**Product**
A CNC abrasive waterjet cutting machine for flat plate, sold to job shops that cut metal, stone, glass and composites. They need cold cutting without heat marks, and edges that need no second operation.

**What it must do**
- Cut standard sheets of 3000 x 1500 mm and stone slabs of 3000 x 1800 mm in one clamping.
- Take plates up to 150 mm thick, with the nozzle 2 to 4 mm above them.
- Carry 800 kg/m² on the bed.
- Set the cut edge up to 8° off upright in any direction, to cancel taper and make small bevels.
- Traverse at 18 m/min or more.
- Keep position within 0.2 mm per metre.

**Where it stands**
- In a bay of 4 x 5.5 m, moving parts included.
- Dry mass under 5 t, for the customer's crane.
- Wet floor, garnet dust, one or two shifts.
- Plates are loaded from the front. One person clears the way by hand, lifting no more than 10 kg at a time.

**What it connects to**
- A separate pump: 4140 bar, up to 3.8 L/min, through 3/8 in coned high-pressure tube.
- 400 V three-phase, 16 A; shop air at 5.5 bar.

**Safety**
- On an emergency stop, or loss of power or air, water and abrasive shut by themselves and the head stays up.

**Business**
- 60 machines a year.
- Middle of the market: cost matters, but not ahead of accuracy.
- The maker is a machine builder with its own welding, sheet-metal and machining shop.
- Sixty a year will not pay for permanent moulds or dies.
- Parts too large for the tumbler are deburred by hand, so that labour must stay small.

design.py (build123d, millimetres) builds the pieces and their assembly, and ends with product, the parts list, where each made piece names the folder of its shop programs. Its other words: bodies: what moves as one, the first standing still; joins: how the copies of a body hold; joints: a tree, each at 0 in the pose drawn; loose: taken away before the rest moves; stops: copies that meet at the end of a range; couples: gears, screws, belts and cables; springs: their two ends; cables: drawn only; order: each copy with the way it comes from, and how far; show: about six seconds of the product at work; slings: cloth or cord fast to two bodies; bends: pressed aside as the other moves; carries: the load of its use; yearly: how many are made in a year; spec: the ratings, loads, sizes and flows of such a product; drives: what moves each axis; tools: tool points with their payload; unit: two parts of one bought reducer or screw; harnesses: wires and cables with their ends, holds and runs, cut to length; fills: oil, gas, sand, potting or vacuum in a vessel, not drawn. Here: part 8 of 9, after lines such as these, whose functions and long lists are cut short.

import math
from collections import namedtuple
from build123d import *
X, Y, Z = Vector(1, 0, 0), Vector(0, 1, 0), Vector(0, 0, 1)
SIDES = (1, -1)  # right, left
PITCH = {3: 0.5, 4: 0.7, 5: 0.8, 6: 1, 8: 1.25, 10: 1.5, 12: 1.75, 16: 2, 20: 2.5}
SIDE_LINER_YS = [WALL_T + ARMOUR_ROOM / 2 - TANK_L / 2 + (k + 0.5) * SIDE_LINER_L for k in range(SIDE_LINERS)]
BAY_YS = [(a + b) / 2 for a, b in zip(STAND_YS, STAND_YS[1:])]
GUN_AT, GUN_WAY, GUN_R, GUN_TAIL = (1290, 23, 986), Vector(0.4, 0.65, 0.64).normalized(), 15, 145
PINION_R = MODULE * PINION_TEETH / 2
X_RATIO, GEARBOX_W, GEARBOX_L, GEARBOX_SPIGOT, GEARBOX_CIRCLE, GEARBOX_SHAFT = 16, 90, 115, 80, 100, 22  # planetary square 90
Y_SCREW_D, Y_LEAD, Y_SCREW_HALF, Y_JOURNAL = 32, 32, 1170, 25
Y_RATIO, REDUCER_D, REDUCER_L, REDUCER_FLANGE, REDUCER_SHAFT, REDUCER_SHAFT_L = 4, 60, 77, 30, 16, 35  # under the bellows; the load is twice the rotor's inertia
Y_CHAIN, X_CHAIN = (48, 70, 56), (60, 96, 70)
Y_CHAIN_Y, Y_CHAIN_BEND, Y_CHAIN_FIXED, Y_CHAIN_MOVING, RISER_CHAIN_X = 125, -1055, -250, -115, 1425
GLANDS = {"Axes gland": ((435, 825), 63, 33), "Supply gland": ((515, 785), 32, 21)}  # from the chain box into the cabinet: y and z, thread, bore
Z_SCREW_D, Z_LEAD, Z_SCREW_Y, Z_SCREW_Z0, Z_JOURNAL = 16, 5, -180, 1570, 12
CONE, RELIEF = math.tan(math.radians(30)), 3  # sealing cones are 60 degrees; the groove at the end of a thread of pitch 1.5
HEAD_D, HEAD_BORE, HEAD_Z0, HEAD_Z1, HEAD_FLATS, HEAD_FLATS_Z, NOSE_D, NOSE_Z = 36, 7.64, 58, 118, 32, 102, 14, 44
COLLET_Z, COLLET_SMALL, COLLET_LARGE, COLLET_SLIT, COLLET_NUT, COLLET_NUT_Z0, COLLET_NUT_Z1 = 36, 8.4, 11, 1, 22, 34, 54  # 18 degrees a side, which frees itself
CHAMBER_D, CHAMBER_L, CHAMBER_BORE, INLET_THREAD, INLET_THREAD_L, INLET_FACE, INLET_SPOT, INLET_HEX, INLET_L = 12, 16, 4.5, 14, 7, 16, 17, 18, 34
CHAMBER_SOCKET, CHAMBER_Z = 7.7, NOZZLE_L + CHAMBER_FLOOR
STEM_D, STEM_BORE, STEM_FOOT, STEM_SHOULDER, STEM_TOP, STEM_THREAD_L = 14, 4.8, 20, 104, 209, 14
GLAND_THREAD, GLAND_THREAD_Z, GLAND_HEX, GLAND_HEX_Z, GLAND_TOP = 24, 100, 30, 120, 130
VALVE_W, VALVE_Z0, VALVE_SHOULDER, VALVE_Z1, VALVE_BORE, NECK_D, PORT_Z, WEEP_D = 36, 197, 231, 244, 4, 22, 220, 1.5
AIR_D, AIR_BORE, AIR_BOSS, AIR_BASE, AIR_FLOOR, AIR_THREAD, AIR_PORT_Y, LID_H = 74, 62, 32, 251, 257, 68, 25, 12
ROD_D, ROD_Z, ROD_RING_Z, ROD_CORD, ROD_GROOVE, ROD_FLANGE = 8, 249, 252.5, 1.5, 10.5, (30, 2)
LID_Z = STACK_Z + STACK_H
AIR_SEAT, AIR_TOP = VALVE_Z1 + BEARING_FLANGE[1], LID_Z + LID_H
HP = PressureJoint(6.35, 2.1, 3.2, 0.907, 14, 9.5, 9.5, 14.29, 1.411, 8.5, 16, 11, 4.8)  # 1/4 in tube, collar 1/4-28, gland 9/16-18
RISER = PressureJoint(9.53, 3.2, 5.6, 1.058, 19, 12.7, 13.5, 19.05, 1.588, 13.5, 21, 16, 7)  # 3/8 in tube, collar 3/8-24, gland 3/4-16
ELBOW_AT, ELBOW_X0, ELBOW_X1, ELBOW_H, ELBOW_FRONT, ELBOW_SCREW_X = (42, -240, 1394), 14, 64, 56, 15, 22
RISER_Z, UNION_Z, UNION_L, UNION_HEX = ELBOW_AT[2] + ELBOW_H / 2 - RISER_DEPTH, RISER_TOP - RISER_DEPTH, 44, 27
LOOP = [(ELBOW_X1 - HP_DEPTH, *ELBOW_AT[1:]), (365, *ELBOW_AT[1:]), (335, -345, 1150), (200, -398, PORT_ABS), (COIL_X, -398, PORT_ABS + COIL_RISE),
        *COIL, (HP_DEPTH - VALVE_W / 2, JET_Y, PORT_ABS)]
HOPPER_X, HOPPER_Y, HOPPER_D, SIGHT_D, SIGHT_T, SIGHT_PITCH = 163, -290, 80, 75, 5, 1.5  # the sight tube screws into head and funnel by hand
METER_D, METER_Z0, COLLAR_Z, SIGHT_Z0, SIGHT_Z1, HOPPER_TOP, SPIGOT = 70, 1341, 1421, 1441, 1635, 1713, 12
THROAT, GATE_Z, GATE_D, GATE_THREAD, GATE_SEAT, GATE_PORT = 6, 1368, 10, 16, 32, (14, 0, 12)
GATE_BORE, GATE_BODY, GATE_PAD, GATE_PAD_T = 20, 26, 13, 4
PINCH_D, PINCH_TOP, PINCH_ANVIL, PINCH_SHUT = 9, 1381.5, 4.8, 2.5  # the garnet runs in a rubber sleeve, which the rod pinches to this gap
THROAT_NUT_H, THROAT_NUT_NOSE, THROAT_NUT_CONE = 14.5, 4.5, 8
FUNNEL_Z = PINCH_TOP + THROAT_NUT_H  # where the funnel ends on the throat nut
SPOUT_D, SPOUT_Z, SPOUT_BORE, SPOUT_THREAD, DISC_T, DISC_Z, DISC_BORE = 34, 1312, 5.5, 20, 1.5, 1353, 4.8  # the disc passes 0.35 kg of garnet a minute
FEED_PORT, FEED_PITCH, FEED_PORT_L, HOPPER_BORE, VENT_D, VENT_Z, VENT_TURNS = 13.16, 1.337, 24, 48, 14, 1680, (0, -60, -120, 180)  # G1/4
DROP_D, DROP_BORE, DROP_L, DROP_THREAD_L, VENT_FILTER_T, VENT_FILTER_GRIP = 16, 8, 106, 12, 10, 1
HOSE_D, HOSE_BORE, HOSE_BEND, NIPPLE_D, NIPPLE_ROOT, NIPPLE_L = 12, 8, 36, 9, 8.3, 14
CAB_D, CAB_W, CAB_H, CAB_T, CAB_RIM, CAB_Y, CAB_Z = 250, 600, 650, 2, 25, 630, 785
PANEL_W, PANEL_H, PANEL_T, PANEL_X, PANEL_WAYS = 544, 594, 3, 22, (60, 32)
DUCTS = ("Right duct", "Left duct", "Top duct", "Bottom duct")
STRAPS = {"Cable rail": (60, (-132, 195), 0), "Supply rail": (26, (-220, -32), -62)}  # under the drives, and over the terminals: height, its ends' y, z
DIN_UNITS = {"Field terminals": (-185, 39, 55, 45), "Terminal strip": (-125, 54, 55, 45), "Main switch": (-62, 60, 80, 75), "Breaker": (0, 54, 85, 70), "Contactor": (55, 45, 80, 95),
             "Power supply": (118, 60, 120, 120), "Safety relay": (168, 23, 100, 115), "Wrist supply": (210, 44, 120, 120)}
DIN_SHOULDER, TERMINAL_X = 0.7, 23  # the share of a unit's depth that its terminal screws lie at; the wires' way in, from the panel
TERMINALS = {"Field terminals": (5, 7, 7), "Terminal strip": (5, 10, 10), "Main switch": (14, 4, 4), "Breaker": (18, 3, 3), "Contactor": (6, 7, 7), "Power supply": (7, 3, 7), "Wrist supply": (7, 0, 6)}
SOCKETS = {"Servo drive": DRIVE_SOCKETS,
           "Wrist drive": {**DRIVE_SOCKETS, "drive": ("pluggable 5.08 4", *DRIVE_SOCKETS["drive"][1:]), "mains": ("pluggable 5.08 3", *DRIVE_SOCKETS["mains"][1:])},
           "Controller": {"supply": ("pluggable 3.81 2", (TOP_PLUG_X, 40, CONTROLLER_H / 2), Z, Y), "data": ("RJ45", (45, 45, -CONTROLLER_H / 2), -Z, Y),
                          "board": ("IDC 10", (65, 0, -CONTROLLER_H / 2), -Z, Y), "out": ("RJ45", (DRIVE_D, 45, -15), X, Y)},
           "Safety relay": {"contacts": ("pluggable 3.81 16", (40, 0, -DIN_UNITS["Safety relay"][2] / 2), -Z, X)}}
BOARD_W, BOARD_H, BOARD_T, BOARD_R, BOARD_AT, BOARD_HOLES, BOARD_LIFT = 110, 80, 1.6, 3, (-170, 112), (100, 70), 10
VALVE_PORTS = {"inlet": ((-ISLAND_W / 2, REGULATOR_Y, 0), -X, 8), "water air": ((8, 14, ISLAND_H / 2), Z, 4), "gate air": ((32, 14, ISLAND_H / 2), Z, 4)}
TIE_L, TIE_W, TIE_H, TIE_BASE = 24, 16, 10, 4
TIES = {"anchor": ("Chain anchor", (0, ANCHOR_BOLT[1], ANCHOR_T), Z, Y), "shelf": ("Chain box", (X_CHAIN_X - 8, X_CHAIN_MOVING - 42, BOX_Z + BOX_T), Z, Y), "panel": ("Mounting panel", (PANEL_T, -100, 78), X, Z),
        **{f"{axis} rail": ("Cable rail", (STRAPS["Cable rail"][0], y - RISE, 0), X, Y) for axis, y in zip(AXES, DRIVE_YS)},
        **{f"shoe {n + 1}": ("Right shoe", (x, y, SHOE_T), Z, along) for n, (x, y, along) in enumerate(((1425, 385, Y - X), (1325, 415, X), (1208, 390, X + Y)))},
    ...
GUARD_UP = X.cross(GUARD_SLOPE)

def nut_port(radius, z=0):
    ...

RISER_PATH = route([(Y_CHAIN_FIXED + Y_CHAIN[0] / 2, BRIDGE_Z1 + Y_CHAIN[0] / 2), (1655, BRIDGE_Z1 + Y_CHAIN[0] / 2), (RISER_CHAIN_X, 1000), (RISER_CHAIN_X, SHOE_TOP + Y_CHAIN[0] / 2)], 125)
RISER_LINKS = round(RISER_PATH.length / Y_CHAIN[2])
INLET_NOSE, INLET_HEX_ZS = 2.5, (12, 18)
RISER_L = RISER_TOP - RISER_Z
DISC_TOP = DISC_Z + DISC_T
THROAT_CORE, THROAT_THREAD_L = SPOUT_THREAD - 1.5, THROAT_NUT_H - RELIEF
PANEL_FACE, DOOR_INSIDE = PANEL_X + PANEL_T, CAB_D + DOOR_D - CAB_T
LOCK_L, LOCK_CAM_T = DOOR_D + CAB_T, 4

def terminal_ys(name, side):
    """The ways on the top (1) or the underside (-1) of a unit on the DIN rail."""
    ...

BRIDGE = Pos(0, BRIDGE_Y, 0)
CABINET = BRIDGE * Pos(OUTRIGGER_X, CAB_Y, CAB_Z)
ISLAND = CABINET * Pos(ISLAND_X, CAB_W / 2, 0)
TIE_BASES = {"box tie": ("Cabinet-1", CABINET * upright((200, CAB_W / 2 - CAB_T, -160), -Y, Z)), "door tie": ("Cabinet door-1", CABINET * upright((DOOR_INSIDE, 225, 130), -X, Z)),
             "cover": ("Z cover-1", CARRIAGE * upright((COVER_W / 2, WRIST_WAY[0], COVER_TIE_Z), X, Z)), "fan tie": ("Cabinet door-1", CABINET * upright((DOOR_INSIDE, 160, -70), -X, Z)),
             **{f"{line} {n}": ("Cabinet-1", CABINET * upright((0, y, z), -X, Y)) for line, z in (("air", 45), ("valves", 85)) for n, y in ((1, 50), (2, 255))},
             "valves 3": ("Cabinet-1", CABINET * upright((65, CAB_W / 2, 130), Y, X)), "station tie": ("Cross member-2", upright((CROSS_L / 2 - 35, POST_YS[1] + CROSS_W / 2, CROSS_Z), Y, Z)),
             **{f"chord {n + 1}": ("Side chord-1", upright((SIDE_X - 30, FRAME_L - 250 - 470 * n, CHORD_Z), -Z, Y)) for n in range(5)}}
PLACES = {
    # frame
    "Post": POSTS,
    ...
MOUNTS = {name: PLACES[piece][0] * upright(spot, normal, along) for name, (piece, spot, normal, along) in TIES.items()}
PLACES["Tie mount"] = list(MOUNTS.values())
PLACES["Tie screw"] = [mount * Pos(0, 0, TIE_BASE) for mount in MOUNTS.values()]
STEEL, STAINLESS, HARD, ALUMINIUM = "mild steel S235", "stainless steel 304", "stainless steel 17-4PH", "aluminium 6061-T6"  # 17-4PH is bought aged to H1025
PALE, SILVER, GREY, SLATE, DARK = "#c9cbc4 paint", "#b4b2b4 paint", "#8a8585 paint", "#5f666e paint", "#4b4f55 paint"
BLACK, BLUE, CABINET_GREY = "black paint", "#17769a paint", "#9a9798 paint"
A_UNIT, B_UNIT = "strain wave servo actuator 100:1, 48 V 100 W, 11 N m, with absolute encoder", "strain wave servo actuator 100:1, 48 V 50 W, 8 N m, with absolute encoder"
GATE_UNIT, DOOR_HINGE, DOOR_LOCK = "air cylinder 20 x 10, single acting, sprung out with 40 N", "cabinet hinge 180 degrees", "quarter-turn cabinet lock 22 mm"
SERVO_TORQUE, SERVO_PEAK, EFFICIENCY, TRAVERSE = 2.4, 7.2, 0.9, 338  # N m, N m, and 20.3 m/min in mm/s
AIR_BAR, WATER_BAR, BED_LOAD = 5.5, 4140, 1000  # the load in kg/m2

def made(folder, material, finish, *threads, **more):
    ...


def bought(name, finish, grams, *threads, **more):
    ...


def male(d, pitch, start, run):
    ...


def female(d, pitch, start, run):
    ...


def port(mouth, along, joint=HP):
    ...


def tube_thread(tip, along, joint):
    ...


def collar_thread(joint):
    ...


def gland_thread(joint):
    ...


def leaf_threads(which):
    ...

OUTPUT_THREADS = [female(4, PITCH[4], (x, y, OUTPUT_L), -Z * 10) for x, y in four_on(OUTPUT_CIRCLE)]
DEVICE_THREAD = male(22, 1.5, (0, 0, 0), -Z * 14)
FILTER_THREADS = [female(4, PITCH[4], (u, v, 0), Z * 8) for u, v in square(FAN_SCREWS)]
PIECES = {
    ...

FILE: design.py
    "Slide plug": {"bought": "ISO4026 M4x5"},
    "Oil fitting": bought("straight push-in fitting M6 for 4 mm hose", "nickel", 5, male(6, 1, (0, 0, 0), -Z * 5)),
    "Z cover": made("z_cover", "aluminium A356", BLUE),
    "Cover screw": {"bought": "ISO7380 M5x16 A2"},
    "Wrist bracket": made("wrist_bracket", ALUMINIUM, GREY),
    "Wrist screw": {"bought": "ISO4762 M8x30 A2"},
    "A actuator": bought(A_UNIT, GREY, 1700),
    "A output": bought(A_UNIT, "steel", 400, *OUTPUT_THREADS),
    "B actuator": bought(B_UNIT, GREY, 900),
    "B output": bought(B_UNIT, "steel", 400, *OUTPUT_THREADS),
    "Actuator screw": {"bought": "ISO4762 M5x20 A2"},
    "Tilt yoke": made("tilt_yoke", ALUMINIUM, DARK),
    "Yoke screw": {"bought": "ISO4762 M4x16 A2"},
    "Head clamp": made("head_clamp", ALUMINIUM, DARK),
    "Clamp fixing screw": {"bought": "ISO4762 M4x20 A2"},
    "Clamp cap": made("clamp_cap", ALUMINIUM, DARK),
    "Clamp screw": {"bought": "ISO4762 M6x30 A2"},
    "Mixing tube": bought("mixing tube 7.62 x 76.2, bore 1.02", "dark steel", 48, material="tungsten carbide"),
    "Head body": made("head_body", HARD, STAINLESS, female(GLAND_THREAD, 1.5, Z * HEAD_Z1, Z * (GLAND_THREAD_Z - HEAD_Z1)), male(NOSE_D, 1, Z * NOSE_Z, Z * (HEAD_Z0 - 2 - NOSE_Z)),
                      female(INLET_THREAD, 1, (0, -INLET_FACE, CHAMBER_Z), Y * INLET_THREAD_L)),
    "Collet": made("collet", "brass C360", "brass", flexible=True),
    "Collet nut": made("collet_nut", STAINLESS, STAINLESS, female(NOSE_D, 1, Z * COLLET_NUT_Z1, Z * (NOSE_Z - COLLET_NUT_Z1))),
    "Mixing chamber": made("mixing_chamber", "tool steel D2", "steel"),
    "Abrasive inlet": made("abrasive_inlet", HARD, STAINLESS, male(INLET_THREAD, 1, Z * (INLET_NOSE - 0.5), Z * (INLET_HEX_ZS[0] - INLET_NOSE - 1.5))),
    "Orifice mount": made("orifice_mount", HARD, STAINLESS),
    "Jewel": bought("ruby orifice 0.35", "red glass", 0.02),
    "Jewel ring": made("jewel_ring", "PEEK", "#b8a68c plastic"),
    "Inlet tube": made("inlet_tube", HARD, STAINLESS, male(STEM_D, 1.5, Z * STEM_TOP, -Z * STEM_THREAD_L)),
    "Gland nut": made("gland_nut", HARD, STAINLESS, male(GLAND_THREAD, 1.5, Z * STEM_SHOULDER, Z * (GLAND_HEX_Z - RELIEF - STEM_SHOULDER))),
    "Spray shield": made("spray_shield", "rubber PU", "#6a5f5a rubber"),
    "Valve body": made("valve_body", HARD, STAINLESS, female(STEM_D, 1.5, Z * VALVE_Z0, Z * (STEM_TOP + 1 - RELIEF - VALVE_Z0)), male(NECK_D, 1.5, Z * VALVE_Z1, Z * (VALVE_SHOULDER + RELIEF - VALVE_Z1)),
                       port((-VALVE_W / 2, 0, PORT_Z), X)),
    "Valve seat": made("valve_seat", HARD, STAINLESS),
    "Needle": made("needle", "stainless steel 440C", STAINLESS),
    "Needle seal": made("needle_seal", "UHMW-PE", "white plastic"),
    "Needle bearing": made("needle_bearing", HARD, STAINLESS),
    "Air cylinder": made("air_cylinder", ALUMINIUM, DARK, female(NECK_D, 1.5, Z * (VALVE_SHOULDER + RELIEF), Z * (AIR_SEAT - VALVE_SHOULDER - 2 * RELIEF)),
                         female(AIR_THREAD, 1.5, Z * AIR_TOP, Z * (RELIEF - LID_H))),
    "Air piston": made("air_piston", ALUMINIUM, "aluminium"),
    "Piston rod": made("piston_rod", HARD, STAINLESS),
    "Piston ring": {"bought": "ORING 56.5x3"},
    "Rod ring": {"bought": "ORING 8x1.5"},
    "Seal ring": {"bought": "ORING 5x1.2"},
    "Spring stack": bought("disc spring stack, ten 28 x 14.2 x 1.5", "blackened steel", 55, material="spring steel"),
    "Air fitting": bought("push-in elbow M5 for 4 mm hose", "nickel", 6, male(5, PITCH[5], (0, 0, 0), -Z * 4)),
    "Air lid": made("air_lid", ALUMINIUM, DARK, male(AIR_THREAD, 1.5, Z * LID_Z, Z * LID_H)),
    "Breather": bought("membrane vent plug M5, IP67", STAINLESS, 2, male(5, PITCH[5], (0, 0, 0), -Z * 5)),
    # loop and riser come from the tube's maker, cold-drawn, coned, threaded and proof-tested; annealed stock tube would burst
    "Pressure loop": bought("high-pressure tube coil 1/4 in, cold-drawn 316, 4480 bar, ends coned and threaded 1/4-28 left-hand", STAINLESS, 365,
                            tube_thread(LOOP[0], X, HP), tube_thread(LOOP[-1], -X, HP)),
    "Loop sheath": bought("guard hose 24 x 7", "grey rubber", 170, material="rubber"),
    "Pressure elbow": bought("high-pressure reducing elbow block 3/4-16 to 9/16-18, 4480 bar", STAINLESS, 740, port((ELBOW_X1, *ELBOW_AT[1:]), -X),
                             port((*ELBOW_AT[:2], ELBOW_AT[2] + ELBOW_H / 2), -Z, RISER)),
    "Elbow screw": {"bought": "ISO4762 M6x65 A2"},
    "Pressure riser": bought("high-pressure nipple 3/8 in, cold-drawn 316, 4480 bar, ends coned and threaded 3/8-24 left-hand", STAINLESS, 460,
                             tube_thread((0, 0, 0), Z, RISER), tube_thread(Z * RISER_L, -Z, RISER)),
    "Pressure union": bought("high-pressure coupling 3/4-16, 4480 bar", STAINLESS, 150, port((0, 0, 0), Z, RISER), port(Z * UNION_L, -Z, RISER)),
    "Pressure gland": bought("anti-vibration collet gland 9/16-18 for 1/4 in high-pressure tube", STAINLESS, 35, gland_thread(HP)),
    "Pressure collar": bought("high-pressure collar 1/4-28 left-hand", STAINLESS, 3, collar_thread(HP)),
    "Riser gland": bought("anti-vibration collet gland 3/4-16 for 3/8 in high-pressure tube", STAINLESS, 70, gland_thread(RISER)),
    "Riser collar": bought("high-pressure collar 3/8-24 left-hand", STAINLESS, 6, collar_thread(RISER)),
    "Riser mast": made("riser_mast", ALUMINIUM, BLACK),
    "Mast screw": {"bought": "ISO4762 M8x40 A2"},
    "Riser clamp": bought("tube clamp half DIN 3015-1 for 9.5 mm, aluminium", "aluminium", 32),
    "Riser clamp screw": {"bought": "ISO4762 M6x45 A2"},
    "Hopper head": made("hopper_head", ALUMINIUM, "aluminium", female(FEED_PORT, FEED_PITCH, Z * HOPPER_TOP, -Z * (FEED_PORT_L + 3)),
                        female(SIGHT_D, SIGHT_PITCH, Z * (SIGHT_Z1 - SPIGOT), Z * (SPIGOT - RELIEF))),
    "Drop tube": made("drop_tube", STAINLESS, STAINLESS, male(FEED_PORT, FEED_PITCH, Z * DROP_THREAD_L, Z * (RELIEF - DROP_THREAD_L))),
    "Vent filter": made("vent_filter", "foam", "black foam"),
    "Sight tube": made("sight_tube", "acrylic", "clear", male(SIGHT_D, SIGHT_PITCH, (0, 0, 0), Z * (SPIGOT + 2)), male(SIGHT_D, SIGHT_PITCH, Z * (SIGHT_Z1 - SIGHT_Z0), -Z * (SPIGOT + 2))),
    "Metering body": made("metering_body", ALUMINIUM, "aluminium", female(SPOUT_THREAD, 1.5, Z * METER_Z0, Z * (DISC_TOP - RELIEF - METER_Z0)), female(GATE_THREAD, 1.5, (0, GATE_SEAT, GATE_Z), -Y * 11),
                          female(SPOUT_THREAD, 1.5, Z * FUNNEL_Z, -Z * THROAT_THREAD_L),
                          female(SIGHT_D, SIGHT_PITCH, Z * (SIGHT_Z0 + SPIGOT), -Z * (SPIGOT - RELIEF))),
    "Pinch tube": bought("natural rubber pinch valve sleeve 9 x 6, with a collar at each end", "#b08850 rubber", 1.5, material="rubber NR", tube=PINCH_D, flexible=True),
    "Throat nut": made("throat_nut", STAINLESS, STAINLESS, male(SPOUT_THREAD, 1.5, Z * THROAT_NUT_H, Z * (THROAT_NUT_NOSE - THROAT_NUT_H))),
    "Metering disc": made("metering_disc", STAINLESS, STAINLESS),
    "Hopper spout": made("hopper_spout", STAINLESS, STAINLESS, male(SPOUT_THREAD, 1.5, Z * DISC_Z, Z * (METER_Z0 + RELIEF - 2 - DISC_Z))),
    "Hopper feed": bought("abrasive inlet tee G1/4 with gauge and hose coupling", STAINLESS, 320, male(FEED_PORT, FEED_PITCH, (0, 0, 0), -Z * 10)),
    "Gate cylinder": bought(GATE_UNIT, "brass", 70, male(GATE_THREAD, 1.5, (0, 0, 0), -Z * 10), female(5, PITCH[5], GATE_PORT, -X * 4)),
    "Gate rod": bought(GATE_UNIT, STAINLESS, 35),
    "Hopper hanger": made("hopper_hanger", STAINLESS, BLACK),
    "Hanger screw": {"bought": "ISO4762 M5x16 A2"},
    "Hopper screw": {"bought": "ISO4762 M5x16 A2"},
    "Abrasive hose": bought("abrasive hose 12 x 8", "white plastic", 40, material="rubber PU", tube=HOSE_D),
    "Cabinet": made("cabinet", "steel DC01", CABINET_GREY),
    "Cabinet end": made("cabinet_end", "steel DC01", CABINET_GREY),
    "Cabinet bar": made("cabinet_bar", STEEL, CABINET_GREY),
    "Cabinet bolt": {"bought": "ISO4762 M8x25"},
    "Cabinet screw": {"bought": "ISO4762 M6x20"},
    **{name: bought(f"split cable gland M{thread} x 1.5 with sealing ring and multi-hole sealing insert, IP65", "black plastic", thread, male(thread, 1.5, (0, 0, 0), -Z * 14), material="PA6") for name, (_, thread, _) in GLANDS.items()},
    **{f"{name} nut": bought(f"split lock nut M{thread} x 1.5", "black plastic", thread / 4, female(thread, 1.5, (0, 0, 0), Z * 6), material="PA6") for name, (_, thread, _) in GLANDS.items()},
    "Panel pillar": bought("hexagon pillar M6 x 20", "zinc steel", 9, female(6, 1, (0, 0, 0), Z * (PANEL_X - CAB_T))),
    "Pillar screw": {"bought": "ISO4762 M6x10"},
    "Mounting panel": made("mounting_panel", "galvanised steel DX51D", "zinc steel"),
    "Panel screw": {"bought": "ISO4762 M6x10"},
    **{name: bought("self-adhesive wiring duct 25 x 60 with lid, 540 long", "grey plastic", 170, material="PVC") for name in DUCTS[:2]},
    **{name: bought("self-adhesive wiring duct 25 x 60 with lid, 490 long", "grey plastic", 155, material="PVC") for name in DUCTS[2:]},
    "Servo drive": bought("servo drive 400 V 750 W with two-channel safe stop 1", "dark grey plastic", 1300),
    "Wrist drive": bought("servo drive 48 V 150 W with two-channel safe stop 1", "dark grey plastic", 700),
    "Controller": bought("motion controller, six axes, 24 V 15 W", "dark grey plastic", 900),
    "Cable rail": made("cable_rail", "galvanised steel DX51D", "zinc steel"),
    "Supply rail": made("supply_rail", "galvanised steel DX51D", "zinc steel"),
    "Drive screw": {"bought": "ISO7380 M5x8"},
    "DIN rail": bought("DIN rail 35 x 7.5, 470 long", "zinc steel", 165),
    "DIN rail screw": {"bought": "ISO7380 M5x6"},
    "Main switch": bought("main switch 3 pole 400 V 25 A with earth terminal and shaft", "grey plastic", 280),
    "Breaker": bought("circuit breaker 3 pole 400 V 10 A", "white plastic", 350),
    "Contactor": bought("contactor 3 pole 400 V 18 A with mirror contact, coil 24 V", "grey plastic", 480),
    "Safety relay": bought("safety relay 24 V 2 W, two channels, four contacts, monitored reset", "yellow plastic", 200),
    "Power supply": bought("power supply 400 V to 24 V 120 W, current limited", "aluminium", 900),
    "Wrist supply": bought("power supply 400 V to 48 V 240 W, current limited", "aluminium", 800),
    "Terminal strip": bought("terminal strip, 10 ways 6 mm2, four of them earth", "grey plastic", 150),
    "Field terminals": bought("terminal strip, 7 ways 2.5 mm2", "grey plastic", 70),
    "Valve island": bought("valve island IP65 with self-draining filter-regulator, silencer and two 3/2 air valves 24 V 1 W", "black plastic", 650),
    "Island stud": {"bought": "STUD M6x16"},
    "Island nut": {"bought": "ISO4032 M6"},
    "Board pillar": bought("hexagon pillar M3 x 10, male and female", "brass", 2, male(3, PITCH[3], (0, 0, 0), -Z * 5), female(3, PITCH[3], Z * BOARD_LIFT, -Z * 7)),
    "Interface board": made("interface_board", "FR4", "green plastic"),
    "Board screw": {"bought": "ISO4762 M3x6"},
    "Cabinet door": made("cabinet_door", "steel DC01", CABINET_GREY),
    "Door seal": bought("self-adhesive hollow door seal 14 x 21", "black rubber", 260, material="rubber EPDM"),
    "Cabinet leaf": bought(DOOR_HINGE, BLACK, 35, *leaf_threads("cabinet")),
    "Door leaf": bought(DOOR_HINGE, BLACK, 25, *leaf_threads("door")),
    "Leaf screw": {"bought": "ISO7380 M5x8"},
    "Filter fan": bought("filter fan 24 V 3 W, 25 m3/h", "grey plastic", 250, *FILTER_THREADS),
    "Outlet filter": bought("filter grille 120 x 120 with mat", "grey plastic", 90, *FILTER_THREADS),
    "Filter screw": {"bought": "ISO7380 M4x8"},
    "Stop button": bought("emergency stop button 22 mm, 24 V, two contacts", "red plastic", 70, DEVICE_THREAD),
    "Reset button": bought("push button 22 mm, 24 V, one contact", "blue plastic", 40, DEVICE_THREAD),
    "Isolator": bought("lockable door coupling handle 22 mm", "red plastic", 110, DEVICE_THREAD),
    "Door lock": bought(DOOR_LOCK, "chrome", 45, DEVICE_THREAD),
    "Lock spindle": bought(DOOR_LOCK, "chrome", 20, female(6, 1, -Z * (LOCK_L + LOCK_CAM_T - 0.5), Z * 11)),
    "Lock cam": bought(DOOR_LOCK, "zinc steel", 15),
    "Lock screw": {"bought": "ISO7380 M6x10"},
    "Device nut": bought("ring nut M22 x 1.5", "black plastic", 4, female(22, 1.5, (0, 0, 0), Z * 8)),
    "Earth stud": {"bought": "STUD M6x16"},
    "Earth nut": {"bought": "ISO4032 M6"},
    "Earth screw": {"bought": "ISO4762 M6x12 A2"},
    "Earth washer": bought("serrated lock washer DIN 6798 A 6.4 A2", STAINLESS, 0.3),
    "Tie base": bought("self-adhesive cable tie mount", "black plastic", 3, material="PA6"),
    "Tie mount": bought("cable tie mount for an M5 screw", "black plastic", 3, material="PA6"),
    "Tie screw": {"bought": "ISO7380 M5x10 A2"},
}


def named(*items):
    """Copies: "Slat" is all of them, "Slat-3" one, "Slat-3..5" a run, "@side" a group."""
    found = []
    for item in items:
        piece, _, run = item.rpartition("-")
        first, _, last = run.partition("..")
        found += [f"{item}-{k + 1}" for k in range(len(PLACES[item]))] if item in PLACES else [f"{piece}-{k}" for k in range(int(first), int(last) + 1)] if last else [item]
    return found


def joined(how, *pairs):
    """Pairs copy with copy; where one side has fewer, each of them takes an even share of the other."""
    sides = [(named(a), named(b)) for a, b in pairs]
    return [[a[k * len(a) // max(len(a), len(b))], b[k * len(b) // max(len(a), len(b))], how] for a, b in sides for k in range(max(len(a), len(b)))]


def put(items, way=None, travel=0, **more):
    return {"put": named(*items.split(", ")), **({"from": list(way), "travel": travel} if way else {}), **more}


def group(name, *steps):
    return {"group": name, "steps": list(steps)}


def at(place, *spot):
    return list((place * Pos(*spot or (0, 0, 0))).position)


def hinge(name, on, moves, place, axis, **more):
    return {"name": name, "type": "hinge", "on": on, "moves": moves, "at": at(place), "axis": list(axis), **more}


def slide(name, on, moves, place, axis, limits):
    return {"name": name, "type": "slide", "on": on, "moves": moves, "at": at(place), "axis": list(axis), "range": list(limits)}


def loose_hose(d, finish, points):
    spots = [Vector(p) for p in points]
    ways = [(b - a).normalized() for a, b in zip([spots[0], *spots], [*spots[1:], spots[-1]])]
    return {"d": d, "finish": finish, "through": [["frame", list(spot), list(way)] for spot, way in zip(spots, ways)]}


def mounts(*pieces, normal=None):
    """The numbers of the tie mounts on these pieces."""
    return [n + 1 for n, (host, _, side, _) in enumerate(TIES.values()) if host in pieces and normal in (None, side)]


def tie_copies(*pieces):
    return [f"{piece}-{n}" for piece in ("Tie mount", "Tie screw") for n in mounts(*pieces)]


def tie_steps(normal, *pieces):
    return [put(", ".join(f"{piece}-{n}" for n in mounts(*pieces, normal=normal)), normal, 18) for piece in ("Tie mount", "Tie screw")]


def side_frame(n, hand, out, *more):
    return group(f"{hand} side frame", put(f"Side beam-{n}"), put(f"Upright-{4 * n - 3}..{4 * n}", -Z, 20), put(f"Side chord-{n}", -Z, 20), put(f"Post-{2 * n - 1}", -Y, 20), put(f"Post-{2 * n}", Y, 20),
                 put(f"Toe-{2 * n - 1}", -Y, 20), put(f"Toe-{2 * n}", Y, 20), put(f"Toe boss-{2 * n - 1}..{2 * n}", Z, 160),
                 put(f"Post pad-{2 * n - 1}..{2 * n}", -out, 20), *more, put(f"Outer skin-{n}", out, 20), put(f"Inner skin-{n}", -out, 20), put(f"{hand.title()} rail pad", Z, 20),
                 put(f"Cross dowel-{4 * n - 3}..{4 * n}", -out, 25))


def liner_steps():
    """Each goes down between the stands' beams, and is slid under the rim."""
    sides = [(s, min(BAY_YS, key=lambda bay: abs(bay - y)) - y) for s in SIDES for y in SIDE_LINER_YS]
    return [*[put(f"Side liner-{n}", path=[[0, 0, 200], [0, run, 0], [-50 * s, 0, 0], [0, 0, 600]]) for n, (s, run) in enumerate(sides, 1)],
            *[put(f"{hand} front liner", path=[[0, 0, 380], [0, 48, 0], [-45 * s, 0, 0], [0, 0, 420]]) for hand, s in zip(("Right", "Left"), SIDES)],
            *[put(f"Gap plate-{numbers}", path=[[0, 140 * s, 0], [0, 0, 800]]) for numbers, s in zip(("1..2", "3..4"), SIDES)]]

def guard_steps(n):
    return [group(f"guard {n}", put(f"Splash guard-{n}"), put(f"Guard skirt-{n}", GUARD_UP, 20), put(f"Skirt strip-{n}", GUARD_UP, 20), put(f"Skirt rivet-{5 * n - 4}..{5 * n}", GUARD_UP, 20),
                  put(f"Guard bracket-{2 * n - 1}..{2 * n}", -GUARD_UP, 40), put(f"Guard screw-{4 * n - 3}..{4 * n}", GUARD_UP, 20)), put(f"@guard {n}", Z, 150)]


def support_copies(axis, turning):
    return [f"{axis} {part}" for part in (("bearing inner", "spacer") if turning else ("bearing outer", "shaft seal", "support lid"))]


def support_steps(axis, housing, way, *lid_screws):
    """The support comes put together; its nut draws spacers and inner rings against the screw's shoulder, and preloads the pair."""
    return [group(f"{axis} support", put(housing), put(f"{axis} shaft seal-1", -way, 10), *[put(f"{axis} bearing outer-{n}, {axis} bearing inner-{n}", way, 40) for n in (1, 2)],
                  put(f"{axis} support lid", way, 10), *[put(name, way, 15) for name in (*lid_screws, f"{axis} shaft seal-2", f"{axis} spacer-2")], put(f"{axis} spacer-1", -way, 15)),
            put(f"@{axis} support", way, 100), put(f"{axis} lock nut", way, 50)]


def x_drive(n):
    return [group(f"x drive {n}", put(f"Gearbox-{n}, Gearbox output-{n}, Gearbox input-{n}"), put(f"Input screw-{n}", Y, 60), put(f"Pinion-{n}", -Z, 50), put(f"Pinion screw-{n}", -Y, 15)),
            put(f"@x drive {n}", Z, 400), *[put(f"Gearbox screw-{4 * n - k}..{4 * n - k + 1}", path=[[0, 0, 28], [s * 70, 0, 0], [0, 0, 120]]) for k, s in ((3, 1), (1, -1))],
            put(f"X motor-{n}, X motor shaft-{n}", Z, 60), put(f"Motor screw-{4 * n - 3}..{4 * n}", Z, 25)]


# Screws on the guides and on all that moves go in with thread locker, pipe threads with sealant, and the high-pressure threads with anti-seize paste
ORDER = [
    side_frame(1, "right", X, put("Station pad", Y, 20)), side_frame(2, "left", -X),
    *[group(f"cross member {n}", put(f"Cross member-{n}"), put(f"Cross flange-{2 * n - 1}", X, 20), put(f"Cross flange-{2 * n}", -X, 20)) for n in (1, 2)],
    put("@right side frame"), put("@cross member 1", -X, 50), put("Cross bolt-1..4", -X, 35), put("@cross member 2", -X, 50), put("Cross bolt-5..8", -X, 35),
    put("@left side frame", -X, 50), put("Cross bolt-9..16", X, 35), put("Frame foot", -Z, 120), put("Frame foot nut", Z, 100),
    put("Stop station", Y, 20), put("Station screw", Y, 60), put("Stop button-2", Y, 50), put("Tie base-10", Y, 15), put("Tie base-11..15", -Z, 15),
    # X guides and racks
    put("X rail", Z, 30), put("X rail screw", Z, 40), put("Rack", Z, 30), put("Rack screw", Z, 40), put("X block-1, X block-3", -Y, 2040), put("X block-2, X block-4", Y, 1260),
    put("Stop block-1..4", Z, 60), put("Stop screw-1..8", Z, 70), put("Buffer-1, Buffer-3", Y, 70), put("Buffer-2, Buffer-4", -Y, 70),
    put("Buffer nut-1, Buffer nut-3", -Y, 40), put("Buffer nut-2, Buffer nut-4", Y, 40), put("Switch cam-1..2", Z, 10), put("Cam screw-1..4", Z, 15),
    # tank
    group("tank", put("Tank floor"), put("Fork tube", -Z, 20), put("Floor bearer", -Z, 70), put("Tank leg", -Z, 70), put("Stand foot", Z, 20), put("Stand leg", Z, 20), put("Stand beam", Z, 20),
          put("Carrier pad", Z, 20), put("Tank side-1", X, 70), put("Tank side-2", -X, 70), put("Tank front", -Y, 70), put("Tank back", Y, 70),
          put("Tank corner-1, Tank corner-4", X, 10), put("Tank corner-2..3", -X, 10), put("Tank socket", Y, 20), put("Earth bar", -Y, 20),
          *[group(f"tank foot {n}", put(f"Tank foot-{n}"), put(f"Tank foot nut-{n}", Z, 50)) for n in range(1, 9)], put(", ".join(f"@tank foot {n}" for n in range(1, 9)), -Z, 40),
          put("Overflow, Drain valve", Y, 25), *liner_steps(), put("Wear plate", Z, 800), put("Beam shield", Z, 260),
          put("Slat carrier", Z, 260), put("Carrier bolt", Z, 30)),
    put("@tank", Z, 950), put("Earth washer-3, Earth washer-5", Z, 20), put("Earth screw-3, Earth screw-5", Z, 20), put("Slat", Z, 170),
    # bridge
    put("Right shoe, Left shoe", Z, 40), put("Shoe screw-5..8, Shoe screw-13..16", Z, 30), put("Pinion apron", -Z, 20), put("Apron screw", -Z, 175),
    group("chain box", put("Chain box"), put("Chain box nut-1..3, Chain box nut-6..7", -Z, 10), put("Chain box nut-4..5", -X, 120), *tie_steps(Z, "Chain box")),
    put("@chain box", X, 120), put("Chain box screw", Z, 30),
    put("Gallery plug", -Y, 10), put("Oil brush", Z, 35), put("End switch-1", Z, 55), put("Switch nut-1", -Z, 32),
    # the bridge is run from end to end before the left sole's bolts are tightened
    put("Bridge", Z, 60), put("Sole dowel", Z, 45), put("Shoe screw-1..4, Shoe screw-9..12", Z, 60), put("Sole bolt", Z, 45),
    put("Jack pin", Z, 25), put("Drive plate", Z, 20), put("Jack screw-1", -X, 15), put("Jack screw-2", X, 15), put("Drive plate washer", Z, 10), put("Drive plate screw", Z, 35), *x_drive(1), *x_drive(2),
    put("X manifold", Z, 10), put("Manifold screw-1..4", Z, 35), put("Lubricator", Y, 160), put("Lubricator screw", Y, 20),
    put("Y rail", -Y, 30), put("Y rail screw", -Y, 40), put("Y block-1, Y block-3", X, 1600), put("Y block-2, Y block-4", -X, 650),
    group("y screw", put("Y ball screw, Y ball nut"), put("Saddle", -X, 920), put("Y nut screw", X, 35), *support_steps("Y", "Fixed support", X, "Support lid screw"),
          put("Floating support, Floating bearing outer, Floating bearing inner", -X, 40), put("Circlip", -X, 12), put("Coupling", X, 35),
          put("Y gearbox, Y gearbox input, Y gearbox output", X, 35), put("Coupling screw", -Y, 40), put("Input screw-3", -Y, 60)),
    put("@y screw", -Y, 60), put("Support screw", -Y, 90), put("Saddle screw", -Y, 105),
    *[group(f"stop {n}", put(f"Stop block-{n}"), put(f"Buffer-{n}", X * -s, 70), put(f"Buffer nut-{n}", X * s, 40)) for n, s in zip((5, 6), SIDES)],
    put("@stop 5, @stop 6", -Y, 100), put("Stop screw-9..12", -Y, 70),
    put("Right bridge end", X, 40), put("Bridge end screw-1..2", X, 25), put("Left bridge end", -X, 40), put("Bridge end screw-3..4", -X, 25), put("Chain rest", X, 10), put("Chain rest screw", X, 15),
    put("Splash flap", -X, 10), put("Flap spacer", -X, 10), put("Flap washer", -X, 10), put("Flap screw", -X, 15),
    put("Y motor, Y motor shaft", X, 50), put("Y motor screw", X, 25), put("Bellows tray", -Z, 60), put("Tray screw", -Y, 20),
    put("Y manifold", Z, 10), put("Manifold screw-5..6", Z, 35), put("Switch cam-3..4", Z, 10), put("Cam screw-5..8", Z, 15),
    group("y switch", put("End switch-2"), put("Switch nut-2", -Z, 25), put("Sensor arm", Z, 35), put("Switch nut-3", Z, 30)), put("@y switch", Z, 30), put("Sensor arm screw", Z, 15),
    *tie_steps(Z, "Saddle"),
    # Z axis
    put("Column dowel", -Y, 15), put("Column", -Y, 30), put("Column screw", -Y, 40), *[group(f"dog {n}", put(f"Switch screw-{n}"), put(f"Switch screw nut-{n}", Y, 25)) for n in (1, 2)], put("@dog 1, @dog 2", -Y, 20),
    put("Z rail", -Y, 20), put("Z rail screw", -Y, 30), put("Z block-1, Z block-3", -Z, 100), put("Z block-2, Z block-4", Z, 240),
    put("Z stop-1..2", -Y, 30), put("Z stop screw-1..2", -Y, 40), group("slide", put("Z slide"), put("Slide plug", X, 10)), put("@slide", -Y, 30), put("Slide screw", -Y, 30),
    put("End switch-3", -Y, 40), put("Switch nut-4", -Y, 30), put("Z manifold", -Y, 10), put("Manifold screw-7..8", -Y, 35),
    group("z drive", put("Z ball screw, Z ball nut"), put("Z nut block", -Z, 80), put("Z nut screw", Z, 25), *support_steps("Z", "Z support", Z), put("Deck", Z, 50), put("Z support screw", -Z, 30),
          put("Z motor, Z motor shaft", -Z, 50), put("Z motor nut", Z, 10), put("Z motor screw", -Z, 35), put("Motor pulley, Screw pulley", Z, 25),
          put("Pulley screw-1, Pulley screw-3", X, 20), put("Pulley screw-2, Pulley screw-4", Y, 20),
          put("Z belt", in_place="wound")),
    put("@z drive", Z, 330), put("Deck screw", Z, 40), put("Nut block screw", Z, 55), put("Belt guard", Z, 30), put("Belt guard screw", Z, 15), put("Oil fitting", -nut_port(1), 8),
    put("Z stop-3..4", -Y, 30), put("Z stop screw-3..4", -Y, 40), put("Way wiper", -Z, 20), put("Wiper spacer", -Z, 10), put("Splash plate", -Z, 20), put("Wiper screw", -Z, 20),
    put("Way guard-1", X, 10), put("Way guard screw-1..3", X, 12), put("Way guard-2", -X, 10), put("Way guard screw-4..6", -X, 12),
    # wrist, head and valve
    put("Wrist bracket", X, 30), put("Wrist screw", X, 35), put("A actuator, A output", X, 30), put("Actuator screw-1..4", X, 25), put("Tilt yoke", -X, 30), put("Yoke screw", -X, 25),
    put("B actuator, B output", Y, 30), put("Actuator screw-5..8", Y, 25), put("Head clamp", -Y, 10), put("Clamp fixing screw", -Y, 55),
    group("orifice", put("Orifice mount"), put("Jewel ring", Z, 5), put("Jewel", Z, 5)),
    group("head", put("Head body"), put("Mixing chamber", -Y, 30), put("@orifice", Z, 35), put("Inlet tube", Z, 30), put("Gland nut", Z, 110),
          put("Mixing tube", -Z, 45), put("Collet", -Z, 50), put("Collet nut", -Z, 60), put("Abrasive inlet", -Y, 15), put("Spray shield", -Z, 80)),
    group("piston", put("Air piston"), put("Piston rod", Z, 20), put("Needle", -Z, 10), put("Piston ring", -Z, 60)),
    group("seal", put("Needle seal"), put("Seal ring", -Z, 5)), group("cylinder", put("Air cylinder"), put("Rod ring", Z, 10), put("Air fitting-1", -Z, 6)),
    group("valve", put("Valve body"), put("Valve seat", -Z, 20), put("@seal", Z, 20), put("Needle bearing", Z, 15), put("@cylinder", Z, 15), put("@piston", Z, 90),
          put("Spring stack", Z, 35), put("Air lid", Z, 15), put("Breather", Z, 10)),
    group("head and valve", put("@head"), put("@valve", Z, 20)), put("@head and valve", -Y, 90), put("Clamp cap", -Y, 30), put("Clamp screw", -Y, 70),
    # ties, chains and cabinet; the cables are laid before the door is hung
    *tie_steps(Z, "Right shoe", "Bridge", "Deck"), *tie_steps(Y, "Bridge"), *tie_steps(-X, "Bridge"), *tie_steps(-Y, "Z slide"),
    put("Riser chain", Z, 30), put("Chain screw-1..4", Z, 15), put("Bridge chain", Z, 30), put("Chain screw-5..8", Z, 15),
    group("cabinet", put("Cabinet"), put("Cabinet bar", Z, 600), put("Cabinet end-1", Z, 30), put("Cabinet end-2", -Z, 30), put("Earth stud-1", Y, 20),
          put("Tie base-1", path=[[0, -40, 0], [100, 0, 0]]), put("Panel pillar", X, 30), put("Pillar screw", -X, 15),
          put("Island stud", -Y, 20), put("Valve island", Y, 20), put("Island nut", Y, 15), put("Tie base-5..8", -X, 15), put("Tie base-9", Y, 15)),
    put("@cabinet", X, 30), put("Cabinet bolt, Cabinet screw", X, 30), put(", ".join(GLANDS), path=[[-40, 0, 0], [0, 520, 0]]), put(", ".join(f"{name} nut" for name in GLANDS), X, 20),
    put("Floor chain", Y, 120), put("Chain anchor", -Z, 10), put("Floor chain screw", Z, 14), put("Shelf screw", path=[[0, 0, 70], [0, 350, 0]]), *tie_steps(Z, "Chain anchor"),
    group("panel", put("Mounting panel"), put(", ".join(DUCTS), X, 10), put("Servo drive, Wrist drive, Controller, Cable rail, Supply rail", X, 20), put("Drive screw", X, 15), *tie_steps(X, "Mounting panel", "Cable rail"),
          put("DIN rail", X, 20), put("DIN rail screw", X, 15), put(", ".join(DIN_UNITS), X, 20), put("Board pillar", X, 10), put("Interface board", X, 10), put("Board screw", X, 10)),
    put("@panel", X, 240), put("Panel screw", X, 15), put("Earth washer-1", -Z, 15), put("Earth screw-1", -Z, 15), put("Earth washer-2, Earth washer-4", Z, 15), put("Earth screw-2, Earth screw-4", Z, 15),
    put("Mains plug, Air cock, Data plug, Stop plug", Z, 20), put("Earth washer-6", -Y, 15), put("Earth nut-1", -Y, 15),
    group("door", put("Cabinet door"), put("Earth stud-2", X, 20), put("Earth washer-7", -X, 15), put("Earth nut-2", -X, 15), put("Door seal, Tie base-2, Tie base-4", -X, 25),
          put("Filter fan, Outlet filter", X, 45), put("Filter screw", -X, 12),
          put("Stop button-1, Reset button, Isolator, Door lock, Lock spindle", X, 50), put("Device nut", -X, 50), put("Cabinet leaf, Door leaf", Y, 20), put("Leaf screw-5..8", -Y, 12)),
    put("@door", X, 60), put("Leaf screw-1..4", -Y, 12), put("Lock cam", -X, 5), put("Lock screw", -X, 12),
    # pressure line, once the slide's cables are tied
    group("loop", put("Pressure loop"), put("Loop sheath", along="Pressure loop-1"), put("Pressure gland-1", X, 40), put("Pressure gland-2", -X, 40),
          put("Pressure collar-1", X, 15), put("Pressure collar-2", -X, 15)),
    put("@loop", -X, 15), put("Pressure elbow", -X, 20), put("Elbow screw", -Y, 70),
    put("Riser mast", -Y, 30), put("Mast screw", -Y, 45),
    group("riser", put("Pressure riser"), put("Riser gland-1", -Z, 45), put("Riser gland-2", Z, 45), put("Riser collar-1", -Z, 20), put("Riser collar-2", Z, 20), put("Pressure union", Z, 20)),
    put("@riser", Z, 20), put("Riser clamp-1", path=[[0, 0, 230], [-10, 0, 0]]), put("Riser clamp-2", path=[[0, 0, 50], [-10, 0, 0]]), put("Riser clamp-3..4", X, 20), put("Riser clamp screw", X, 50),
    # cover and hopper
    put("Z cover", -Y, 320), put("Cover screw-1..3", X, 20), put("Cover screw-4..6", -X, 20), put("Tie base-3, Hopper hanger", X, 30), put("Hanger screw", X, 15),
    group("hopper head", put("Hopper head"), put("Drop tube", -Z, 80), put("Vent filter-1", -Z, 110), put("Vent filter-2", -Z, 110), put("Hopper feed", Z, 15)),
    # the sleeve is pulled through its bore with one collar folded
    group("hopper", put("Metering body"), put("Pinch tube", in_place="threaded"), put("Throat nut", Z, 80), put("Metering disc", -Z, 20), put("Hopper spout", -Z, 20),
          put("Gate cylinder, Gate rod", Y, 45), put("Air fitting-2", -X, 6), put("Sight tube", Z, 15),
          put("@hopper head", Z, 60)),
    put("@hopper", -Y, 100), put("Hopper screw", Y, 20), put("Abrasive hose", in_place="threaded"),
    # covers and guards
    *[group(f"end cap {n}", put(f"End cap-{n}"), put(f"Cap tab-{n}", Y if n < 3 else -Y, 20)) for n in range(1, 5)],
    put("@end cap 1, @end cap 2", -Y, 90), put("@end cap 3, @end cap 4", Y, 90), put("Cap screw", Z, 25),
    *[put(f"{name} bellows", in_place="opened") for name in ("Left front", "Left rear", "Right front", "Right rear", "Right bridge", "Left bridge")],
    *guard_steps(1), *guard_steps(2),
    put("Level pump", Z, 80), put("Pump plug", Z, 20), put("Workpiece", path=[[0, -500, 0]]),
    group("gun", put("Gun hose"), put("Hose stop", along="Gun hose-1"), put("Wash gun", GUN_WAY, 25), put("Gun plug", X, 25)), put("@gun", Z, 100),
    group("drain", put("Drain hose"), put("Hose clip", -Y, 30)), put("@drain", Y, 45),
]

BODIES = {
    "frame": ["Post-1"],
    "bridge": named("X block", "Right shoe", "Left shoe", "Shoe screw", "Pinion apron", "Apron screw", "Drive plate", "Jack pin", "Jack screw", "Drive plate washer", "Drive plate screw",
                    "Y gearbox", "Y motor screw", "Gearbox", "Gearbox screw", "X motor", "Motor screw", "Bridge", "Sole bolt", "Sole dowel",
                    "Y rail", "Y rail screw", "Stop block-5..6", "Stop screw-9..12", "Buffer-5..6", "Buffer nut-5..6", "Fixed support", *support_copies("Y", False), "Support lid screw",
                    "Floating support", "Floating bearing outer", "Support screw", "Y motor", "Right bridge end",
                    "Left bridge end", "Bridge end screw", "Chain rest", "Chain rest screw", "Splash flap", "Flap spacer", "Flap washer", "Flap screw",
                    "Bellows tray", "Tray screw", "Left front bellows", "Left rear bellows", "Right bridge bellows", "Left bridge bellows", "Lubricator",
                    "Lubricator screw", "Chain box", "Chain box nut", "Chain box screw", "Shelf screw", "Riser chain", "Bridge chain", "Chain screw-1..6", "Cabinet", "Cabinet bar", "Cabinet bolt", "Cabinet screw",
                    "Panel pillar", "Pillar screw", "Mounting panel",
                    "Panel screw", "Servo drive", "Wrist drive", "Drive screw", "DIN rail", "DIN rail screw", *DIN_UNITS, "Cabinet leaf", "Leaf screw-1..4", "X manifold", "Manifold screw-1..4", "Gallery plug", "Oil brush",
                    "End switch-1", "Switch nut-1", "Switch cam-3..4", "Cam screw-5..8", "Cabinet end", *GLANDS, *[f"{name} nut" for name in GLANDS], *DUCTS, "Controller", *STRAPS,
                    "Board pillar", "Interface board", "Board screw", "Earth stud-1", "Earth nut-1", "Earth screw-2", "Earth washer-2", "Earth washer-6", "Tie base-1", "Tie base-5..9",
                    "Valve island", "Island stud", "Island nut", *tie_copies("Chain box", "Right shoe", "Bridge", "Mounting panel", "Cable rail")),
    "carriage": named("Y block", "Y ball nut", "Y nut screw", "Saddle", "Saddle screw", "Column", "Column screw", "Deck", "Deck screw", "Z rail", "Z rail screw", "Z stop", "Z stop screw",
                      "Z support", *support_copies("Z", False), "Z support screw", "Z motor", "Z motor screw", "Z motor nut", "Z belt", "Belt guard", "Belt guard screw", "Chain screw-7..8", "Column dowel", "Y manifold",
                      "Manifold screw-5..6", "Sensor arm", "Sensor arm screw", "End switch-2", "Switch nut-2..3", "Earth screw-4", "Earth washer-4", "Switch screw", "Switch screw nut",
                      "Way guard", "Way guard screw", "Way wiper", "Splash plate", "Wiper spacer", "Wiper screw", *tie_copies("Deck", "Saddle")),
    "slide": named("Z block", "Z slide", "Slide screw", "Z ball nut", "Z nut screw", "Z nut block", "Nut block screw", "Z cover", "Cover screw", "Wrist bracket", "Wrist screw", "A actuator",
                   "Actuator screw-1..4", "Pressure loop", "Loop sheath", "Pressure elbow", "Elbow screw", "Pressure riser", "Pressure union", "Pressure gland-2", "Pressure collar-2",
                   "Riser gland", "Riser collar", "Riser mast", "Mast screw", "Riser clamp", "Riser clamp screw", "Pinch tube", "Hopper head", "Sight tube",
                   "Drop tube", "Vent filter", "Metering body", "Metering disc", "Hopper spout", "Hopper feed", "Gate cylinder", "Hopper hanger", "Hanger screw", "Hopper screw", "Abrasive hose",
                   "End switch-3", "Switch nut-4", "Z manifold", "Manifold screw-7..8", "Slide plug", "Oil fitting", "Throat nut", "Air fitting-2", "Tie base-3", *tie_copies("Z slide")),
    "yoke": named("A output", "Tilt yoke", "Yoke screw", "B actuator", "Actuator screw-5..8"),
    "head": named("B output", "Head clamp", "Clamp cap", "Clamp fixing screw", "Clamp screw", "Mixing tube", "Head body", "Collet", "Collet nut", "Mixing chamber", "Abrasive inlet", "Orifice mount",
                  "Jewel", "Jewel ring", "Inlet tube", "Gland nut", "Spray shield", "Valve body", "Valve seat", "Needle seal", "Seal ring", "Needle bearing", "Air cylinder", "Rod ring", "Air fitting-1", "Spring stack", "Air lid",
                  "Breather", "Pressure gland-1", "Pressure collar-1"),
    "needle": named("Needle", "Piston rod", "Air piston", "Piston ring"),
    "gate": named("Gate rod"),
    **{f"{hand} pinion": named(f"Gearbox output-{n}", f"Pinion-{n}", f"Pinion screw-{n}") for n, hand in ((1, "right"), (2, "left"))},
    **{f"{hand} rotor": named(f"Gearbox input-{n}", f"Input screw-{n}", f"X motor shaft-{n}") for n, hand in ((1, "right"), (2, "left"))},
    "y screw": named("Y ball screw", *support_copies("Y", True), "Y lock nut", "Floating bearing inner", "Circlip", "Coupling", "Coupling screw", "Y gearbox output"),
    "y rotor": named("Y gearbox input", "Input screw-3", "Y motor shaft"),
    "z screw": named("Z ball screw", *support_copies("Z", True), "Z lock nut", "Screw pulley", "Pulley screw-3..4"),
    "z rotor": named("Z motor shaft", "Motor pulley", "Pulley screw-1..2"),
    **{f"{hand} guard": named(f"Splash guard-{n}", f"Guard skirt-{n}", f"Skirt strip-{n}", f"Skirt rivet-{5 * n - 4}..{5 * n}", f"Guard bracket-{2 * n - 1}..{2 * n}", f"Guard screw-{4 * n - 3}..{4 * n}")
       for n, hand in ((1, "right"), (2, "left"))},
    "door": named("Cabinet door", "Door leaf", "Leaf screw-5..8", "Stop button-1", "Isolator", "Door lock", "Device nut", "Door seal", "Filter fan", "Outlet filter", "Filter screw", "Earth stud-2",
                  "Earth washer-7", "Earth nut-2", "Tie base-2", "Tie base-4", "Reset button"),
    "latch": named("Lock spindle", "Lock cam", "Lock screw"),
}

JOINS = [
    # MIG fillet welds; the tank's seams are continuous
    *joined("weld", ("Post", "Post pad"), ("Post-2", "Station pad"), ("Tank corner-1..2", "Tank front"), ("Tank corner-3..4", "Tank back"),
            *[(f"Tank corner-{corner}", f"Tank side-{side}") for corner, side in ((1, 1), (2, 2), (3, 2), (4, 1))],
            ("Post", "Toe"), ("Toe boss", "Toe"), ("Post", "Side beam"), ("Post", "Side chord"), ("Upright", "Side beam"), ("Upright", "Side chord"), ("Outer skin", "Side beam"), ("Outer skin", "Side chord"),
            ("Inner skin", "Side beam"), ("Inner skin", "Side chord"), ("Right rail pad", "Side beam-1"), ("Left rail pad", "Side beam-2"), ("Cross flange", "Cross member"), ("End cap", "Cap tab"),
            ("Tank floor", "Tank front"), ("Tank floor", "Tank back"), ("Tank floor", "Tank side"), ("Tank front", "Tank side"), ("Tank back", "Tank side"), ("Tank floor", "Fork tube"),
            ("Tank floor", "Floor bearer"), ("Tank floor", "Tank leg"), ("Tank floor", "Stand foot"), ("Stand foot", "Stand leg"), ("Stand leg", "Stand beam"), ("Stand beam", "Carrier pad"),
            ("Stand beam", "Tank side-1"), ("Stand beam", "Tank side-2"), ("Tank leg-2..3", "Fork tube-1"), ("Tank leg-6..7", "Fork tube-2"),
            *[(f"Tank leg-{leg}", f"Floor bearer-{bearer}") for leg, bearer in ((2, 3), (3, 6), (6, 1), (7, 4))],
            ("Tank back", "Tank socket"), ("Tank front", "Earth bar"), ("Cabinet", "Cabinet end"), ("Cabinet", "Cabinet bar")),
    *joined("rests", *[("Slat", f"Slat carrier-{n}") for n in (1, 2, 3, 4)], ("Wear plate", "Gap plate-1..3"), ("Wear plate", "Gap plate-2..4"), ("Gap plate", "Stand foot"),
            *[(name, "Tank floor") for name in ("Side liner", "Right front liner", "Left front liner")], ("Beam shield", "Stand beam-1..3"),
            ("Workpiece", "Slat-12..36"), ("Level pump", "Slat-55..56"), ("Wash gun", "End cap-1")),
    *joined("press", ("Cross dowel", "Post pad"), ("Sole dowel", "Bridge"), ("Jack pin-1", "Right shoe"), ("Jack pin-2", "Left shoe"), ("Floating bearing inner", "Y ball screw"), ("Jewel ring", "Orifice mount"),
            ("Jewel", "Jewel ring"), ("Column dowel", "Saddle"), ("Needle", "Piston rod"), ("Piston rod", "Air piston"),
            ("Chain box nut", "Chain box"), ("Island stud", "Cabinet"), ("Earth stud-1", "Cabinet"), ("Earth stud-2", "Cabinet door")),
    *joined("press", ("Spray shield", "Head body"), ("Abrasive hose", "Hopper spout"), ("Abrasive hose", "Abrasive inlet"), ("Vent filter", "Drop tube"), ("Drain hose", "Drain valve")),
    *joined("clamp", ("Gearbox input", "X motor shaft"), ("Coupling", "Y ball screw"), ("Coupling", "Y gearbox output"), ("Y gearbox input", "Y motor shaft"),
            ("Riser clamp", "Pressure riser"), ("Head clamp", "Inlet tube"), ("Clamp cap", "Inlet tube"), ("Collet", "Mixing tube"),
            ("Hose stop", "Gun hose"), ("Hose clip", "Drain hose")),
    *joined("glue", *[(name, "Mounting panel") for name in DUCTS], ("Door seal", "Cabinet door"),
            *[(f"Tie base-{n}", host) for n, (host, _) in enumerate(TIE_BASES.values(), 1)]),
    *joined("glue", ("Right front bellows", "End cap-1"), ("Right rear bellows", "End cap-4"),
            ("Left front bellows", "End cap-2"), ("Left rear bellows", "End cap-3"), ("Left front bellows", "Left shoe"), ("Left rear bellows", "Left shoe"),
            ("Right bridge bellows", "Right bridge end"), ("Left bridge bellows", "Left bridge end"), ("Right bridge bellows", "Saddle"), ("Left bridge bellows", "Saddle")),
    *joined("crimp", ("Wash gun", "Gun hose"), ("Gun plug", "Gun hose")),
    *joined("snap", *[(name, "DIN rail") for name in DIN_UNITS], ("Circlip", "Y ball screw")),
]

X_THRUST = X_RATIO * EFFICIENCY * 1000 / PINION_R  # N for each N m of the motor
Y_THRUST, Z_THRUST = [2 * math.pi * EFFICIENCY * 1000 * gain / lead for gain, lead in ((Y_RATIO * EFFICIENCY, Y_LEAD), (1, Z_LEAD))]
AIR_THRUST, GATE_THRUST = [round(AIR_BAR / 10 * math.pi * (bore ** 2 - rod ** 2) / 4) for bore, rod in ((AIR_BORE, ROD_D), (GATE_BORE, GATE_D))]
AXIS_LOADS = {"x axis": 700, "y axis": 150, "z axis": 100}  # N: 1 m/s2, the drag of chains and covers, and the jet's recoil of 50; an estimate
HANDS = ((1, "right", 1), (2, "left", -1))


# Supplies, all through the floor chain: 400 V 3~ 10 A from the shop (mains plug); air at 5.5 bar (air cock); the console's data line (data plug);
# its stop button and the pump's enable (stop plug). Frame, tank, bridge, carriage, cabinet and door are bonded to earth. Two wires in one terminal share a twin ferrule.
# In the cabinet: main switch > breaker > contactor > four drives and the wrist supply, 48 V 5 A > two wrist drives;
# breaker > supply, 24 V 5 A > controller, drives, safety relay, interface board, fan.
# X motors (2 A each): drives 1 and 2. Y motor (2 A): drive 3. Z motor (2 A) and its brake (24 V 0.5 A): drive 4. A and B actuators (48 V, 2.6 and 1.3 A): drives 5 and 6.
# Each of the six has a motor cable, and an encoder cable to its drive's feedback socket.
# Interface board: three end switches, lubricator (24 V 0.4 A), the air valves of water valve and abrasive gate (40 mA each), and the pump's enable.
# Air stays outside the cabinet: cock > filter-regulator and two valves on its rear wall > water valve and gate. Oil: lubricator > X and Y manifolds; Y manifold > Z manifold > Z nut.
# Each stop button (cabinet, rear post, console) drops the safety relay. Its four contacts cut the contactor with the drives' first stop input, their second stop input, the pump's enable,
# and the air valves' supply, so that springs shut the water valve and the abrasive gate. The drives brake, and then drop their torque.
# The reset button works only through the contactor's mirror contact.
# The float pump has an air line of its own, with a coupling plug for the shop's air.

def way(place, direction):
    return list((place * Pos(direction)).position - place.position)


def end(on, by, place, spot, out, row=None, **more):
    return {"on": on, "by": by, "at": at(place, *spot), "out": way(place, out), **({"row": way(place, row)} if row else {}), **more}


def fork(place, spot, along, **more):
    """A loose breakout; with "tie" or "by" it is held."""
    return {"at": at(place, *spot), "along": way(place, Vector(along).normalized()), **more}


def tied(**bundles):
    """Ties on the mounts of these names, round bundles so many mm across."""
    return {name: fork(MOUNTS[name], (0, 0, TIE_H + d / 2), X, tie=f"Tie mount-{list(TIES).index(name) + 1}") for name, d in bundles.items()}


def stuck(name, d, **more):
    """A tie on the adhesive base of this name."""
    return fork(TIE_BASES[name][1], (0, 0, TIE_H + d / 2), X, tie=f"Tie base-{list(TIE_BASES).index(name) + 1}", **more)


def on_supply_rail(y, d, along=-Z):
    """A tie round a bundle so many mm across."""
    height, _, z = STRAPS["Supply rail"]
    return fork(CABINET, (PANEL_FACE + height + d / 2, y, z), along, tie="Supply rail-1")


def via(place, *spots):
    return [at(place, *spot) for spot in spots]


def in_riser(link, inward=0):
    """So many links from the riser chain's upper end."""
    spot, along = RISER_PATH @ (link / RISER_LINKS), RISER_PATH % (link / RISER_LINKS)
    return spot.X + along.Y * inward, Y_CHAIN_Y, spot.Y - along.X * inward


def riser_tie(link, d):
    """On the inner cross bar of that link."""
    along = RISER_PATH % (link / RISER_LINKS)
    return fork(BRIDGE, in_riser(link, Y_CHAIN[0] / 2 - 7 - d / 2), (along.X, 0, along.Y), tie="Riser chain-1")


def up_riser(first, last):
    return via(BRIDGE, *[in_riser(link) for link in range(first, last, -2)])


def in_chain(start, finish, along, bend):
    """A run between two ties, in the U of a chain whose straight runs end at bend."""
    a, b = MOUNTS[start].position, MOUNTS[finish].position
    return {"via": [start, round(abs(2 * bend - (a + b).dot(along)) + math.pi * (b.Z - a.Z) / 2), finish], "chain": True}


def bundled(*run):
    return {"via": list(run), "cover": "ties"}


def dressed(*run, duct=None):
    return {"via": list(run), "dressed": True, **({"in": f"{duct} duct-1"} if duct else {})}


def cable(kind, start, finish, cores, amps, first=1, **more):
    """cores: net and colour; they lie on the pins from first on at the start, and from 1 on at the finish."""
    return {"kind": kind, "from": start, "to": finish, "cores": [[net, str(first + n), str(1 + n), colour, amps] for n, (net, colour) in enumerate(cores)], **more}


def hose(start, finish, d=4):
    return {"kind": f"PU hose {d}x{2.5 if d == 4 else d - 2}", "d": d, "from": start, "to": finish}


def chained(net, size, amps, *pins):
    """From each pin to the next."""
    return [[net, a, b, size, amps] for a, b in zip(pins, pins[1:])]


def terminals(name, side, first=1, last=None):
    """These ways, on the top (1) or the underside (-1) of a unit on the DIN rail."""
    ys = terminal_ys(name, side)[first - 1:last]
    return end(f"{name}-1", "ferrule", PLACES[name][0], (TERMINAL_X, (ys[0] + ys[-1]) / 2, side * DIN_UNITS[name][2] / 2), Z * side, Y, pitch=TERMINALS[name][0])


def valve_port(name):
    return end("Valve island-1", "fitting", ISLAND, *VALVE_PORTS[name][:2])


def socket(unit, name, n=1, **more):
    plug, *mouth = SOCKETS[unit][name]
    return end(f"{unit}-{n}", plug, PLACES[unit][n - 1], *mouth, **more)


def floor_plug(name, by="mould"):
    return end(f"{name}-1", by, PLACES[name][0], (0, 0, 0), -Z)


def drive_unit(n):
    """The nth drive in the row, as its piece and that piece's copy."""
    return ("Servo drive", n) if n <= len(SERVO_AXES) else ("Wrist drive", n - len(SERVO_AXES))
